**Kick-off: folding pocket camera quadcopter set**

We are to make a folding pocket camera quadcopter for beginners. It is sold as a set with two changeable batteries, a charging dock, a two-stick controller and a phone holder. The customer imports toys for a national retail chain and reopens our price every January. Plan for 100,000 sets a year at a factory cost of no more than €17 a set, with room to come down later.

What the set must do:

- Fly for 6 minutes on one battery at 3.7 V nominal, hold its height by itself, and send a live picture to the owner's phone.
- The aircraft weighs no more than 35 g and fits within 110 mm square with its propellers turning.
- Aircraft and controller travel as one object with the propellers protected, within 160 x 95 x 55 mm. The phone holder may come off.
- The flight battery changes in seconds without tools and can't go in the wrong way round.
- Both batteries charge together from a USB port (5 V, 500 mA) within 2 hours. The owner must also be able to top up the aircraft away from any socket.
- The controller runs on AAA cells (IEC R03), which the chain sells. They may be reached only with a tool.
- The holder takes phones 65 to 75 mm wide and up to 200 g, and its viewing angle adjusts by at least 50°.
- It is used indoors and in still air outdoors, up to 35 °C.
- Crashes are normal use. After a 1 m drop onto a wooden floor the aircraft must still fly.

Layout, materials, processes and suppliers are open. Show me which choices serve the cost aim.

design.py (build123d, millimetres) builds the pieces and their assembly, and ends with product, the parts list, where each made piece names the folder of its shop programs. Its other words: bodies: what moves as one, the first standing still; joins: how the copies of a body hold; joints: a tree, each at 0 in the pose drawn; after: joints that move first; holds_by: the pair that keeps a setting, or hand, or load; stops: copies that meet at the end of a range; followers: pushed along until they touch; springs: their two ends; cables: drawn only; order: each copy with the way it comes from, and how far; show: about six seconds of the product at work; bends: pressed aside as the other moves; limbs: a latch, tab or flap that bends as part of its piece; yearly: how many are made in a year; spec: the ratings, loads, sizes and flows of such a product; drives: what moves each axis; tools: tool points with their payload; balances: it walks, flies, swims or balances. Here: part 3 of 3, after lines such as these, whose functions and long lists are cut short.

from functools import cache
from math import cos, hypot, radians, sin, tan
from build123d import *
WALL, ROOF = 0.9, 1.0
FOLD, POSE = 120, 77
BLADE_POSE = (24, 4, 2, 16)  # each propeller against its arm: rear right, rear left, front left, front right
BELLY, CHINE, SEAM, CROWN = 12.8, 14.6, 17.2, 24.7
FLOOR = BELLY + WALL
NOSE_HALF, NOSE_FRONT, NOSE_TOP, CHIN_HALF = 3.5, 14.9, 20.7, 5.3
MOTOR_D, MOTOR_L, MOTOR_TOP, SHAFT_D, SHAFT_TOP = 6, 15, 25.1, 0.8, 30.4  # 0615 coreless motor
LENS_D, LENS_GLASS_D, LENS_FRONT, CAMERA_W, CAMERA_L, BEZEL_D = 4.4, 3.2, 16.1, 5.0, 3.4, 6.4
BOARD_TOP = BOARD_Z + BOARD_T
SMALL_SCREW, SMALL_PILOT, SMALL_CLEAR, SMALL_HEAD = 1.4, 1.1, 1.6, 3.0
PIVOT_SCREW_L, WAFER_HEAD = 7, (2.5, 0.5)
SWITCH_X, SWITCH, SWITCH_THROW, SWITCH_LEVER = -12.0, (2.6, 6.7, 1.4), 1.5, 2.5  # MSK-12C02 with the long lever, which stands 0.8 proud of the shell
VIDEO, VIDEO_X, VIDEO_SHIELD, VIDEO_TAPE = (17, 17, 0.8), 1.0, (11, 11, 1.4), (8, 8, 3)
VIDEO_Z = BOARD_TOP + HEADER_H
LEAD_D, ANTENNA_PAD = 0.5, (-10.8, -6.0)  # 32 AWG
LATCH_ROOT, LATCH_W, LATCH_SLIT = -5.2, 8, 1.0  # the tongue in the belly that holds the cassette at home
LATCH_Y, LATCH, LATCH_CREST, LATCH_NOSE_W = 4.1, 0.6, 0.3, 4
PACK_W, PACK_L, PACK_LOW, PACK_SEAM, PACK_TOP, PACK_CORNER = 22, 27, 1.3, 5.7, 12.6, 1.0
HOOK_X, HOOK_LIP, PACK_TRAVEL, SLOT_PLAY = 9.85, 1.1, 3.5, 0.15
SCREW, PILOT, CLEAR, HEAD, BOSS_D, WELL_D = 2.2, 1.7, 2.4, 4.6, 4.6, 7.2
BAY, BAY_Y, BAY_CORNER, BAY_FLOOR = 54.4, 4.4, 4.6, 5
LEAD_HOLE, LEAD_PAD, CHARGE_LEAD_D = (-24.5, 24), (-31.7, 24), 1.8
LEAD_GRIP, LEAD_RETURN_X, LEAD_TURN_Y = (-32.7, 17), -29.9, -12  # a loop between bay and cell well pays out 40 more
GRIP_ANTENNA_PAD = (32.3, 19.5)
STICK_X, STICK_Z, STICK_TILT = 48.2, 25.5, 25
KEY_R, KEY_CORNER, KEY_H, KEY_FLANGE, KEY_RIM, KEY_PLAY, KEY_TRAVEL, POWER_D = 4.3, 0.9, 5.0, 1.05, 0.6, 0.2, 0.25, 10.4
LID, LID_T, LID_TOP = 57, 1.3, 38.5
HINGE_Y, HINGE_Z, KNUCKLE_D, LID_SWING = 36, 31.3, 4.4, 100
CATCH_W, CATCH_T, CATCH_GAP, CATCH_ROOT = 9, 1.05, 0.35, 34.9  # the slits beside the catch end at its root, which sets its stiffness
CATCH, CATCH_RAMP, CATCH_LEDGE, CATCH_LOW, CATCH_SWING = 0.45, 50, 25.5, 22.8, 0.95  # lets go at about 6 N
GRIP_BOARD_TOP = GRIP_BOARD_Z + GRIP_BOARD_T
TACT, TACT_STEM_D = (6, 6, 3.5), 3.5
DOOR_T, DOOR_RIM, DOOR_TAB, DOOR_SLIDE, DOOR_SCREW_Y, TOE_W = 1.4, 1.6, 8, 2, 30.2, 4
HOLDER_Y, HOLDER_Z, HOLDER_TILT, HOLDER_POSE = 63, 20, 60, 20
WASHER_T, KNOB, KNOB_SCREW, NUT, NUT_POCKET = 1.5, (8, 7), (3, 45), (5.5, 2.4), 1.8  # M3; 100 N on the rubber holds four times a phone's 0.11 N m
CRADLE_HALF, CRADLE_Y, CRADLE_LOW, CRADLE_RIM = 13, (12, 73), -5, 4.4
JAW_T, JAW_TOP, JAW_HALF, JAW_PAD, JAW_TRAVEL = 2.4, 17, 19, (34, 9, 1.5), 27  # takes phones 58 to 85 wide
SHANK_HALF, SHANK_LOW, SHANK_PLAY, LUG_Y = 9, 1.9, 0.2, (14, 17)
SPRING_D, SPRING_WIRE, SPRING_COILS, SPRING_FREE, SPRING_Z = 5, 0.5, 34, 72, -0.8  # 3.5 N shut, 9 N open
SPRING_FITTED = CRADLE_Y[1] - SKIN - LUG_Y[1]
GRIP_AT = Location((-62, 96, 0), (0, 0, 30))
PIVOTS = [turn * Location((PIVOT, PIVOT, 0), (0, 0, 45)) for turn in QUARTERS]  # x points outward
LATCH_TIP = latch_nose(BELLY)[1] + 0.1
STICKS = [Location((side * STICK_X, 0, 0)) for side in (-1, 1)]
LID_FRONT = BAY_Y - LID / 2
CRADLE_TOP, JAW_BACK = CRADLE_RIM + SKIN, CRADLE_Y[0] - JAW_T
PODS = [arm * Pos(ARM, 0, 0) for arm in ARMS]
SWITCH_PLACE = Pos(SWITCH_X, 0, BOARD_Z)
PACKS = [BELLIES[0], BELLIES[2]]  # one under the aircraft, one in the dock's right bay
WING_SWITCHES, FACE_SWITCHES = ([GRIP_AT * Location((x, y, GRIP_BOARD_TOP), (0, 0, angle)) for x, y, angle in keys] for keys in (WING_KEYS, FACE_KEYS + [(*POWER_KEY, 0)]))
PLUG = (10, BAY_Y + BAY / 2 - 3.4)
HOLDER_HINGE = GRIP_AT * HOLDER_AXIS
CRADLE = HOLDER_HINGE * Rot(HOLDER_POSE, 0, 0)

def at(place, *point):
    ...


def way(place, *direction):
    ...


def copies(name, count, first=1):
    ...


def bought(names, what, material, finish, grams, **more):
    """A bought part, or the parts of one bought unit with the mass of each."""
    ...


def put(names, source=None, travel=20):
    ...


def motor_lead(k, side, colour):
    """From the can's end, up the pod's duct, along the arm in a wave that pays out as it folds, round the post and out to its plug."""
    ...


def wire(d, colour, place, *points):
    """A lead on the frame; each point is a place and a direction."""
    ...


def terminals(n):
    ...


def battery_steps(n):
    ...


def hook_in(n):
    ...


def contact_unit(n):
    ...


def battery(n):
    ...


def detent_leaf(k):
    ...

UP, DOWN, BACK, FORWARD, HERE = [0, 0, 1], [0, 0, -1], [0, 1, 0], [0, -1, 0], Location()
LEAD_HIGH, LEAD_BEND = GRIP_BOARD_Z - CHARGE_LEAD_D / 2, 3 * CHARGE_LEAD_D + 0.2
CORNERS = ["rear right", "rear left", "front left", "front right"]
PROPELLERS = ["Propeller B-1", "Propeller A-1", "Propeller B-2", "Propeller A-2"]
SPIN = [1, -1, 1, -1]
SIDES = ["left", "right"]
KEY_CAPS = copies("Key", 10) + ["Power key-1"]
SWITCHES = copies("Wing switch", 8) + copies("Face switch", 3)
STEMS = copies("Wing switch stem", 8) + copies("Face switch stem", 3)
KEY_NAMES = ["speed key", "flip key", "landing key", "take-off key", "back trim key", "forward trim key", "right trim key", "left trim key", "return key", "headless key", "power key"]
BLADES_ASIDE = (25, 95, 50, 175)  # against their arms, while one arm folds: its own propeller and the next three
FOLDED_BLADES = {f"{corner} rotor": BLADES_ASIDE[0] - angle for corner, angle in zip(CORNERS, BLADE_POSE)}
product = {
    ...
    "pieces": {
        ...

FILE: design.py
        **bought(["Motor can", "Motor rotor"], "coreless DC motor 0615, 3.7 V, 52000 rpm, 2.3 A at stall, sintered sleeve bearings", "steel", "nickel", [1.45, 0.35]),
        **bought("Camera", "camera module 0.3 MP with lens, 2.8 V, on a flat flex", "plastic", "#77777a plastic", 0.25),
        **bought("Camera lens", "camera module 0.3 MP with lens, 2.8 V, on a flat flex", "glass", "#23203a plastic", 0.01),
        **bought("Barometer", "pressure sensor SPL06-001, 0.5 Pa/K, 1.7 to 3.6 V", "steel", "nickel", 0.01),
        **bought("Video module", "Wi-Fi video module 2.4 GHz with enable pin, 17 x 17, 3.7 V 1 W", "FR4", "blue paint", 1.4),
        **bought(["Motor socket", "Motor plug"], "JST ACH connector, 2 ways, 2.5 A", "PA6", "white plastic", [0.03, 0.02]),
        **bought("Video socket", "surface-mount socket strip, 1.27 pitch, 4 ways, 1 A", "PA6", "black plastic", 0.04),
        **bought("Video plug", "pin header, 1.27 pitch, 4 ways, 1 A", "brass", "gold", 0.03),
        **bought("Heat pad", "thermal gap pad 5 x 6 x 2.5, 3 W/mK, tacky", "silicone", "#8fa3b8 rubber", 0.2),
        **bought("Charging socket", "surface-mount socket Molex PicoBlade 53261-0271, 2 ways, 1 A", "PA6", "white plastic", 0.08),
        **bought(["Power switch", "Switch slider"], "surface-mount slide switch 6.7 x 2.6, lever 2.5, 6 V 0.3 A", "PA6", "#d8d4c4 plastic", [0.08, 0.01]),
        **bought("Contact block", "spring battery connector, 3 ways, 2.2 pitch, 5 A", "PA6", "black plastic", 0.1),
        **bought("Contact leaf", "spring battery connector, 3 ways, 2.2 pitch, 5 A", "phosphor bronze", "gold", 0.01, flexible=True),
        **bought("Battery terminal", "surface-mount contact pad 1.6 x 2.2, gold plated, 5 A", "brass", "gold", 0.02),
        **bought("Pouch cell", "lithium polymer pouch cell 831924, 3.7 V 280 mAh, 25 C", "aluminium", "aluminium", 7.1),
        **bought("USB inlet", "USB Micro-B receptacle, 5 V 1.8 A", "steel", "nickel", 0.25),
        **bought(["Stick module", "Stick yoke", "Stick lever"], "two-axis joystick module 16 x 16, 10 k, self-centring, with push switch", "acetal (POM)", "black plastic", [3.5, 0.3, 0.3]),
        **bought(["Wing switch", "Wing switch stem"], "tact switch 6 x 6 x 11, square head 2.4, 1.6 N, 12 V 50 mA", "PA6", "black plastic", [0.25, 0.1]),
        **bought(["Face switch", "Face switch stem"], "tact switch 6 x 6 x 9.5, square head 2.4, 1.6 N, 12 V 50 mA", "PA6", "black plastic", [0.25, 0.1]),
        **bought("Charging plug", "charging lead with moulded PicoBlade plug, 2 ways, 1 A", "PVC", "yellow plastic", 0.5),
        "Board screw": {"bought": "TAPPING 1.4x4"}, "Dock screw": {"bought": "TAPPING 2.2x8"},
        "Controller board screw": {"bought": "TAPPING 2.2x6.5"}, "Stick screw": {"bought": "TAPPING 2.2x6.5"}, "Shell screw": {"bought": "TAPPING 2.2x9.5"},
        **bought("Pivot screw", "wafer-head thread-forming screw 1.4 x 7, head 2.5 x 0.5", "steel", "blackened steel", 0.08,
                 threads=[{"male": True, "d": SMALL_SCREW, "pitch": -0.45, "from": [0, 0, 0], "to": [0, 0, -PIVOT_SCREW_L]}]),
        **bought("Door screw", "countersunk thread-forming screw 2.2 x 6.5", "steel", "zinc steel", 0.2, threads=[{"male": True, "d": SCREW, "pitch": -0.8, "from": [0, 0, -1], "to": [0, 0, -6.5]}]),
        **bought("Thumb screw", "knurled thumb screw M3 x 45, head 8 x 7", "steel", "nickel", 5,
                 threads=[{"male": True, "d": KNOB_SCREW[0], "pitch": 0.5, "from": [0, 0, -KNOB_SCREW[1] / 2], "to": [0, 0, -KNOB_SCREW[1]]}]), "Holder nut": {"bought": "ISO4032 M3"},
        **bought("Hinge pin", "hinge pin 2 x 10, knurled at one end", "steel", "nickel", 0.25), "AAA cell": {"bought": "CELL AAA", "grams": 11.5},
    },
    "bodies": {
        "frame": ["Lower body-1"],
        **{f"{corner} arm": [f"{name}-{k}" for name in ("Arm", "Arm cover", "Foot", "Motor can")] for k, corner in enumerate(CORNERS, 1)},
        **{f"{corner} propeller": [f"Motor rotor-{k + 1}", PROPELLERS[k]] for k, corner in enumerate(CORNERS)},
        "battery": battery(1), "spare battery": battery(2), "slider": ["Switch slider-1"], "lid": ["Lid-1"],
        "cradle": ["Holder cradle-1", "Holder cover-1", "Jaw pad-1", "Thumb screw-1", "Holder nut-1"], "jaw": ["Holder jaw-1", "Jaw pad-2"],
        **{f"{side} yoke": [f"Stick yoke-{k}"] for k, side in enumerate(SIDES, 1)},
        **{f"{side} stick": [f"Stick {name}-{k}" for name in ("lever", "dome", "tip", "screw")] for k, side in enumerate(SIDES, 1)},
        **{name: [cap, stem] for name, cap, stem in zip(KEY_NAMES, KEY_CAPS, STEMS)},
    },
    "joins": [
        *[join for k in range(1, 5) for join in ([f"Motor can-{k}", f"Arm-{k}", "press"], [f"Arm cover-{k}", f"Arm-{k}", "snap"], [f"Foot-{k}", f"Arm cover-{k}", "press"],
                                                 [PROPELLERS[k - 1], f"Motor rotor-{k}", "press"], [f"Motor socket-{k}", "Flight board-1", "solder"])],
        *[[name, "Flight board-1", "solder"] for name in ("Video socket-1", "Charging socket-1", "Power switch-1", "Contact block-1", "Barometer-1")],
        ["Camera bezel-1", "Camera-1", "glue"], ["Barometer foam-1", "Video module-1", "glue"], ["Video tape-1", "Top shell-1", "glue"],
        ["Video plug-1", "Video module-1", "solder"], ["Video plug-1", "Video socket-1", "press"], *[[name, "Flight board-1", "glue"] for name in copies("Heat pad", 2)],
        *[join for n in (1, 2) for join in ([f"Battery cover-{n}", f"Battery case-{n}", "weld"], [f"Cell pad-{n}", f"Battery cover-{n}", "glue"])],
        *[[name, f"Protection board-{n}", "solder"] for n in (1, 2) for name in terminals(n) + [f"Pouch cell-{n}"]],
        *[[f"Pouch cell-{n}", f"Battery case-{n}", "glue"] for n in (1, 2)],
        *[[cap, stem, "press"] for cap, stem in zip(KEY_CAPS, STEMS)],
        ["Holder stem-1", "Controller back-1", "snap"], ["Holder cover-1", "Holder cradle-1", "weld"], ["Jaw pad-1", "Holder cradle-1", "glue"], ["Jaw pad-2", "Holder jaw-1", "glue"],
        *[[name, "Holder stem-1", "glue"] for name in copies("Friction washer", 2)],
        *[[name, "Charger board-1", "solder"] for name in ("USB inlet-1", "Contact block-2", "Contact block-3")],
        *[[name, "Controller board-1", "solder"] for name in SWITCHES + copies("Stick module", 2) + copies("Cell contact", 8)],
        *[join for n in (1, 2) for join in ([f"Stick dome-{n}", f"Stick lever-{n}", "press"], [f"Hinge pin-{n}", "Controller front-1", "press"])],  # flats key each dome, and its bezel keeps it on
        ["Charging plug-1", "Controller front-1", "rests"],
    ],
    "joints": [
        *[{"name": f"{corner} fold", "type": "hinge", "on": "frame", "moves": f"{corner} arm", "at": at(PIVOTS[k], 0, 0, SEAM), "axis": UP, "range": [-POSE, FOLD - POSE],
           "holds_by": ["Lower body-1", f"Arm cover-{k + 1}"], "after": {f"{other} rotor": BLADES_ASIDE[(n - k) % 4] - BLADE_POSE[n] for n, other in enumerate(CORNERS)}} for k, corner in enumerate(CORNERS)],
        *[{"name": f"{corner} rotor", "type": "hinge", "on": f"{corner} arm", "moves": f"{corner} propeller", "at": at(PODS[k], 0, 0, MOTOR_TOP), "axis": UP} for k, corner in enumerate(CORNERS)],
        *[{"name": f"{name} latch", "type": "slide", "on": "frame", "moves": name, "at": at(place, 0, 0, PACK_TOP), "axis": way(place, 0, 1, 0), "range": [0, PACK_TRAVEL + SLOT_PLAY],
           "holds_by": pair} for name, place, pair in zip(("battery", "spare battery"), PACKS, (["Lower body-1", "Battery case-1"], ["Contact leaf-8", terminals(2)[1]]))],
        {"name": "holder tilt", "type": "hinge", "on": "frame", "moves": "cradle", "at": at(HOLDER_HINGE, 0, 0, 0), "axis": way(GRIP_AT, 1, 0, 0), "range": [-HOLDER_POSE, HOLDER_TILT - HOLDER_POSE],
         "holds_by": ["Friction washer-1", "Holder cradle-1"]},
        {"name": "holder jaw", "type": "slide", "on": "cradle", "moves": "jaw", "at": at(CRADLE, 0, CRADLE_Y[1], SHANK_LOW), "axis": way(CRADLE, 0, 1, 0), "range": [0, JAW_TRAVEL]},
        {"name": "power switch", "type": "slide", "on": "frame", "moves": "slider", "at": at(SWITCH_PLACE, 0, 0, -0.7), "axis": [0, 1, 0], "range": [0, SWITCH_THROW], "holds_by": ["Power switch-1", "Switch slider-1"]},
        {"name": "lid hinge", "type": "hinge", "on": "frame", "moves": "lid", "at": at(GRIP_AT, 0, HINGE_Y, HINGE_Z), "axis": way(GRIP_AT, -1, 0, 0), "range": [0, LID_SWING], "holds_by": "hand"},
        *[{"name": name, "type": "hinge", "on": on, "moves": moves, "at": at(GRIP_AT * STICKS[k - 1], 0, 0, STICK_Z), "axis": way(GRIP_AT, *axis), "range": [-STICK_TILT, STICK_TILT], "holds_by": pair}
          for k, (side, (along, sideways)) in enumerate(zip(SIDES, [("throttle stick", "yaw stick"), ("pitch stick", "roll stick")]), 1)
          for name, on, moves, axis, pair in [(along, "frame", f"{side} yoke", (-1, 0, 0), [f"Stick module-{k}", f"Stick yoke-{k}"]), (sideways, f"{side} yoke", f"{side} stick", (0, 1, 0), [f"Stick yoke-{k}", f"Stick lever-{k}"])]],
        *[{"name": f"{name} press", "type": "slide", "on": "frame", "moves": name, "at": at(place, 0, 0, TACT[2]), "axis": DOWN, "range": [0, KEY_TRAVEL], "holds_by": [switch, stem]}
          for name, place, switch, stem in zip(KEY_NAMES, WING_SWITCHES + FACE_SWITCHES, SWITCHES, STEMS)],
    ],

    "stops": [
        *[{"joint": f"{corner} fold", "at": end, "between": [f"Arm cover-{k}" if end > 0 else f"Arm-{k}", "Lower body-1" if end > 0 else "Top shell-1"]} for k, corner in enumerate(CORNERS, 1) for end in (-POSE, FOLD - POSE)],
        {"joint": "lid hinge", "at": LID_SWING, "between": ["Lid-1", "Controller front-1"]},
        *[{"joint": "holder tilt", "at": end - HOLDER_POSE, "between": ["Holder cradle-1", "Holder stem-1"]} for end in (0, HOLDER_TILT)],
        {"joint": "holder jaw", "at": 0, "between": ["Holder jaw-1", "Holder cradle-1"]}, {"joint": "holder jaw", "at": JAW_TRAVEL, "between": ["Holder jaw-1", "Holder cover-1"]},
    ],
    "springs": [{"copy": "Holder spring-1", "from": ["jaw", at(CRADLE, 0, LUG_Y[1], SPRING_Z)], "to": ["cradle", at(CRADLE, 0, LUG_Y[1] + SPRING_FITTED, SPRING_Z)]}],
    "limbs": [
        *[detent_leaf(k) for k in range(4)],
        {"name": "lid catch", "of": "Lid-1", "box": [[-CATCH_W / 2 - 0.3, LID_FRONT - 1, CATCH_LOW - 0.5], [CATCH_W / 2 + 0.3, LID_FRONT + 2, CATCH_ROOT - 0.1]],
         "at": at(GRIP_AT, 0, LID_FRONT + LID_T / 2, CATCH_ROOT - 0.1), "axis": way(GRIP_AT, 1, 0, 0), "range": [0, 4]},
        {"name": "battery catch", "of": "Lower body-1", "box": [[-(LATCH_W + LATCH_SLIT) / 2, LATCH_ROOT + LATCH_SLIT / 2, PACK_TOP - LATCH - 0.2], [(LATCH_W + LATCH_SLIT) / 2, LATCH_TIP + LATCH_SLIT / 2, FLOOR + 0.2]],
         "at": [0, LATCH_ROOT + LATCH_SLIT / 2, BELLY + WALL / 2], "axis": [1, 0, 0], "range": [0, 4.2]},
    ],
    "followers": [
        *[{"joint": f"{corner} detent", "between": ["Lower body-1", f"Arm cover-{k}"], "toward": -1} for k, corner in enumerate(CORNERS, 1)],
        {"joint": "lid catch", "between": ["Lid-1", "Controller front-1"], "toward": -1},
        {"joint": "battery catch", "between": ["Lower body-1", "Battery case-1"], "toward": -1},
    ],
    "bends": [[leaf, other] for n, first in ((1, 1), (2, 7)) for leaf, terminal in zip(copies("Contact leaf", 3, first), terminals(n)) for other in (terminal, f"Battery case-{n}")],
    # 0615 motor at 3.7 V: 0.68 mN m/A and 1.6 ohm; speed is unloaded. With its propeller it gives 0.5 mN m and 12 g of thrust at 26,000 rpm and 0.85 A:
    # 1.6 times the 30 g aircraft in all. Hovering takes 20,600 rpm and 0.54 A a motor, for about 6.9 minutes.
    "drives": [{"joint": f"{corner} rotor", "by": [f"Motor can-{k}", f"Motor rotor-{k}"], "rated": 0.0005, "peak": 0.0015, "speed": 52000 * 6, "brake": False} for k, corner in enumerate(CORNERS, 1)],
    "tools": [{"on": "Camera-1", "at": [0, -LENS_FRONT, SEAM], "payload_kg": 0}],
    # Aircraft rails:
    #   VBAT  3.7 V, 3.7 A at full thrust (4.6 A from a full cell): pouch cell, two tabs, protection board, contact block (plus, thermistor, minus), flight board planes, charging socket.
    #   VSW   3.7 V, 0.3 A: VBAT through a MOSFET, whose gate the power switch pulls down with 40 uA; feeds the lamps, the regulator and,
    #         by the four-way header (supply, ground, serial line, enable), the video module and its camera flex.
    #   +2V8  2.8 V, 40 mA: processor, inertial sensor, barometer and radio, all on the flight board.
    #   Motors: one AO3400A (5.7 A) with a flywheel diode each, by a red and blue or a white and black lead and a two-way plug. The gates fall to off when the switch opens.
    # Heat: the video module's 1 W goes through two pads into the flight board's planes, and out by the shell and its vents: about 55 C in flight.
    #   Standing, it would near 85 C, so the processor drops its enable pin when the inertial sensor's thermometer passes 60 C with the motors stopped, or 80 C in flight.
    # Dock: 5 V, 0.45 A from the USB inlet through a self-resetting fuse to one 4.2 V, 215 mA charger and one contact block a bay; each charger reads the thermistor.
    # Controller: 6 V, 0.15 A from four AAA cells through the contacts, a diode and a MOSFET that the power key turns on and the processor holds on; off, it draws under 1 uA.
    #   3.3 V for processor, radio, sticks and keys; 4.2 V, 0.1 A by the yellow lead, whose charger's status line keeps the controller on until the cell is full.
    # Stopping: the landing key, a lost link, a steep tilt or the 0.3 V sag of a stalled rotor stop the motors by firmware, which also ramps them up.
    #   The protection board cuts a flat cell, and any current over about 8 A within 10 ms, such as a short. It never cuts at full thrust.
    # The three antennas are a quarter wave long, about 30. The aircraft's two lie on opposite sides, clear of the gap between its boards; the controller's lies behind the bay, clear of its copper.
    "cables": [
        *[motor_lead(k, side, colour) for k in range(4) for side, colour in zip((-1, 1), ("white", "black") if SPIN[k] > 0 else ("red", "blue"))],
        wire(0.2, "orange", HERE, ((0, WALL + CAMERA_L - NOSE_FRONT, BOARD_TOP + 0.3), BACK), ((0, -8.4, BOARD_TOP + 0.3), BACK), ((0, -7.7, BOARD_TOP + 1), UP), ((0, -8.4, VIDEO_Z - 0.4), FORWARD),
             ((0, -9.25, VIDEO_Z + 0.45), UP), ((0, 0.3 - VIDEO[1] / 2, VIDEO_Z + 1.3), BACK)),
        wire(LEAD_D, "grey", HERE, ((*ANTENNA_PAD, BOARD_TOP), UP), ((-9.9, -3.6, 20.4), (0.4, 1, 0)), ((-9.3, 0, 20.5), BACK), ((-10.9, 6, 20.4), (-0.3, 1, 0)),
             ((-11.3, 10.4, 20.3), (0.3, 1, 0)), ((-8.5, 12, 20.1), (1, 0, -0.1)), ((-0.5, 10.5, 19.8), (1, -0.2, 0))),
        wire(LEAD_D, "grey", HERE, ((8.7, 7.7, VIDEO_Z + VIDEO[2]), (0, -1, 1)), ((8.9, 4, 21.1), FORWARD), ((8.95, 0, 20.85), FORWARD), ((10.9, -6, 20.5), (0.3, -1, 0)),
             ((11.3, -10.4, 20.3), (-0.3, -1, 0)), ((8.5, -12, 20.1), (-1, 0, -0.1)), ((3.8, -11.1, 19.9), (-1, 0.2, 0))),
        wire(LEAD_D, "grey", GRIP_AT, ((*GRIP_ANTENNA_PAD, GRIP_BOARD_TOP), UP), ((31.8, 23.5, 24.5), BACK), ((30.5, 30, 24.5), (-0.4, 1, 0)), ((25, 35.2, 24.5), (-1, 0.2, 0)), ((18, 35.6, 24.5), (-1, 0, 0))),
        wire(CHARGE_LEAD_D, "yellow", GRIP_AT, ((*LEAD_PAD, LEAD_HIGH), FORWARD), ((*LEAD_GRIP, LEAD_HIGH), FORWARD), ((-32, LEAD_TURN_Y, LEAD_HIGH), FORWARD),
             ((-31, LEAD_TURN_Y - LEAD_BEND, LEAD_HIGH - LEAD_BEND), DOWN), ((LEAD_RETURN_X, LEAD_TURN_Y, LEAD_HIGH - 2 * LEAD_BEND), BACK), ((LEAD_RETURN_X, LEAD_HOLE[1] - 4.3, BAY_FLOOR + 1.5), BACK),
             ((LEAD_HOLE[0], LEAD_HOLE[1] + 1.3, BAY_FLOOR + 2), (1, 0.1, 0)), ((-5, BAY_Y + BAY / 2 - 1.4, BAY_FLOOR + 3.6), (1, 0, 0)), ((2.5, BAY_Y + BAY / 2 - 1.6, BAY_FLOOR + 3.6), (1, -0.2, -0.1)),
             ((PLUG[0] - 3.5, PLUG[1], BAY_FLOOR + 2), (1, -0.3, -0.3))),
    ],
    # The motor plugs and the camera's flex are pushed in while the top is off; the yellow lead is soldered, and laid in its fork, before its board goes in.
    "order": [
        put("Lower body-1"),
        {"group": "flight board", "steps": [put("Flight board-1"), *[put([f"Motor socket-{k}", f"Motor plug-{k}"], UP) for k in range(1, 5)], put("Video socket-1", UP), put("Charging socket-1", UP),
                                            put(["Power switch-1", "Switch slider-1"], DOWN), put(contact_unit(1), DOWN), put("Barometer-1", UP)]},
        put("@flight board", UP), put(copies("Board screw", 2), UP),
        {"group": "camera", "steps": [put(["Camera-1", "Camera lens-1"]), put("Camera bezel-1", [0, -1, 0])]}, put("@camera", UP),
        *[step for k, corner in enumerate(CORNERS, 1) for step in (
            {"group": f"{corner} arm", "steps": [put(f"Arm-{k}"), put([f"Motor can-{k}", f"Motor rotor-{k}"], DOWN, 25), put(f"Arm cover-{k}", DOWN), put(f"Foot-{k}", DOWN)]}, put(f"@{corner} arm", UP, 30))],
        put(copies("Heat pad", 2), UP), {"group": "video", "steps": [put("Video module-1"), put("Video plug-1", UP), put("Barometer foam-1", DOWN)]}, put("@video", UP),
        {"group": "top", "steps": [put("Top shell-1"), put("Video tape-1", DOWN)]}, put("@top", UP),
        put(copies("Pivot screw", 4), DOWN), put(PROPELLERS, UP),
        battery_steps(1), hook_in(1),
        put("Dock base-1", UP),
        {"group": "charger board", "steps": [put("Charger board-1"), put(contact_unit(2), UP), put(contact_unit(3), UP), put("USB inlet-1", UP)]}, put("@charger board", UP),
        put("Dock top-1", UP), put(copies("Dock screw", 4), DOWN), battery_steps(2), hook_in(2),
        put("Controller back-1", UP),
        {"group": "controller board", "steps": [put("Controller board-1"), *[put([switch, stem], UP) for switch, stem in zip(SWITCHES, STEMS)],
                                                *[put([f"Stick {name}-{n}" for name in ("module", "yoke", "lever")], UP) for n in (1, 2)], put(copies("Cell contact", 8), DOWN)]},
        put("@controller board", UP, 30), put(copies("Controller board screw", 6), UP), put(copies("Stick dome", 2), UP), put(KEY_CAPS, UP),
        put("Controller front-1", UP, 50), put(copies("Shell screw", 4), DOWN, 30), put(copies("Stick tip", 2), UP), put(copies("Stick screw", 2), UP), put("Charging plug-1", UP, 40),
        put("Lid-1", UP), put("Hinge pin-1", way(GRIP_AT, -1, 0, 0), 11), put("Hinge pin-2", way(GRIP_AT, 1, 0, 0), 11),
        put(copies("AAA cell", 4), DOWN), {"put": copies("Cell door", 2), "path": [way(GRIP_AT, 0, DOOR_SLIDE, 0), [0, 0, -10]]}, put(copies("Door screw", 2), DOWN),
        {"group": "phone holder", "steps": [
            put("Holder stem-1"), put("Friction washer-1", way(GRIP_AT, 1, 0, 0)), put("Friction washer-2", way(GRIP_AT, -1, 0, 0)),
            {"group": "cradle", "steps": [put("Holder cradle-1"), *[put(name, way(CRADLE, 0, 0, 1), 30) for name in ("Holder spring-1", "Holder jaw-1", "Holder cover-1")],
                                          put("Jaw pad-1", way(CRADLE, 0, 1, 0), 10), put("Jaw pad-2", way(CRADLE, 0, -1, 0), 10)]},
            put("@cradle", way(CRADLE, 0, 1, 0)), put("Holder nut-1", way(GRIP_AT, -1, 0, 0)), put("Thumb screw-1", way(GRIP_AT, 1, 0, 0), 50)]},
        put("@phone holder", way(GRIP_AT, 0, 1, 0), 35),
    ],
    "show": [
        {"move": {**{f"{corner} fold": -POSE for corner in CORNERS}, "holder tilt": 15, "holder jaw": 20}, "seconds": 1.2},
        {"move": {"power switch": SWITCH_THROW}, "seconds": 0.3},
        {"move": {**{f"{corner} rotor": 1440 * turn for corner, turn in zip(CORNERS, SPIN)}, "throttle stick": 20}, "seconds": 2, "steady": True},
        {"move": {**{f"{corner} rotor": 2520 * turn + FOLDED_BLADES[f"{corner} rotor"] for corner, turn in zip(CORNERS, SPIN)}, "throttle stick": 0, "roll stick": 20}, "seconds": 1.5, "steady": True},
        {"move": {**{f"{corner} fold": FOLD - POSE for corner in CORNERS}, "roll stick": 0, "lid hinge": LID_SWING, "holder tilt": 0, "holder jaw": 0}, "seconds": 1.5},
    ],
    "spec": {"grams": 236, "volts": 3.7, "run_hours": 0.1, "loads": [{"on": "Holder cover-1", "newtons": 2, "way": DOWN, "at": at(CRADLE, 0, 50, CRADLE_TOP)}]},
}
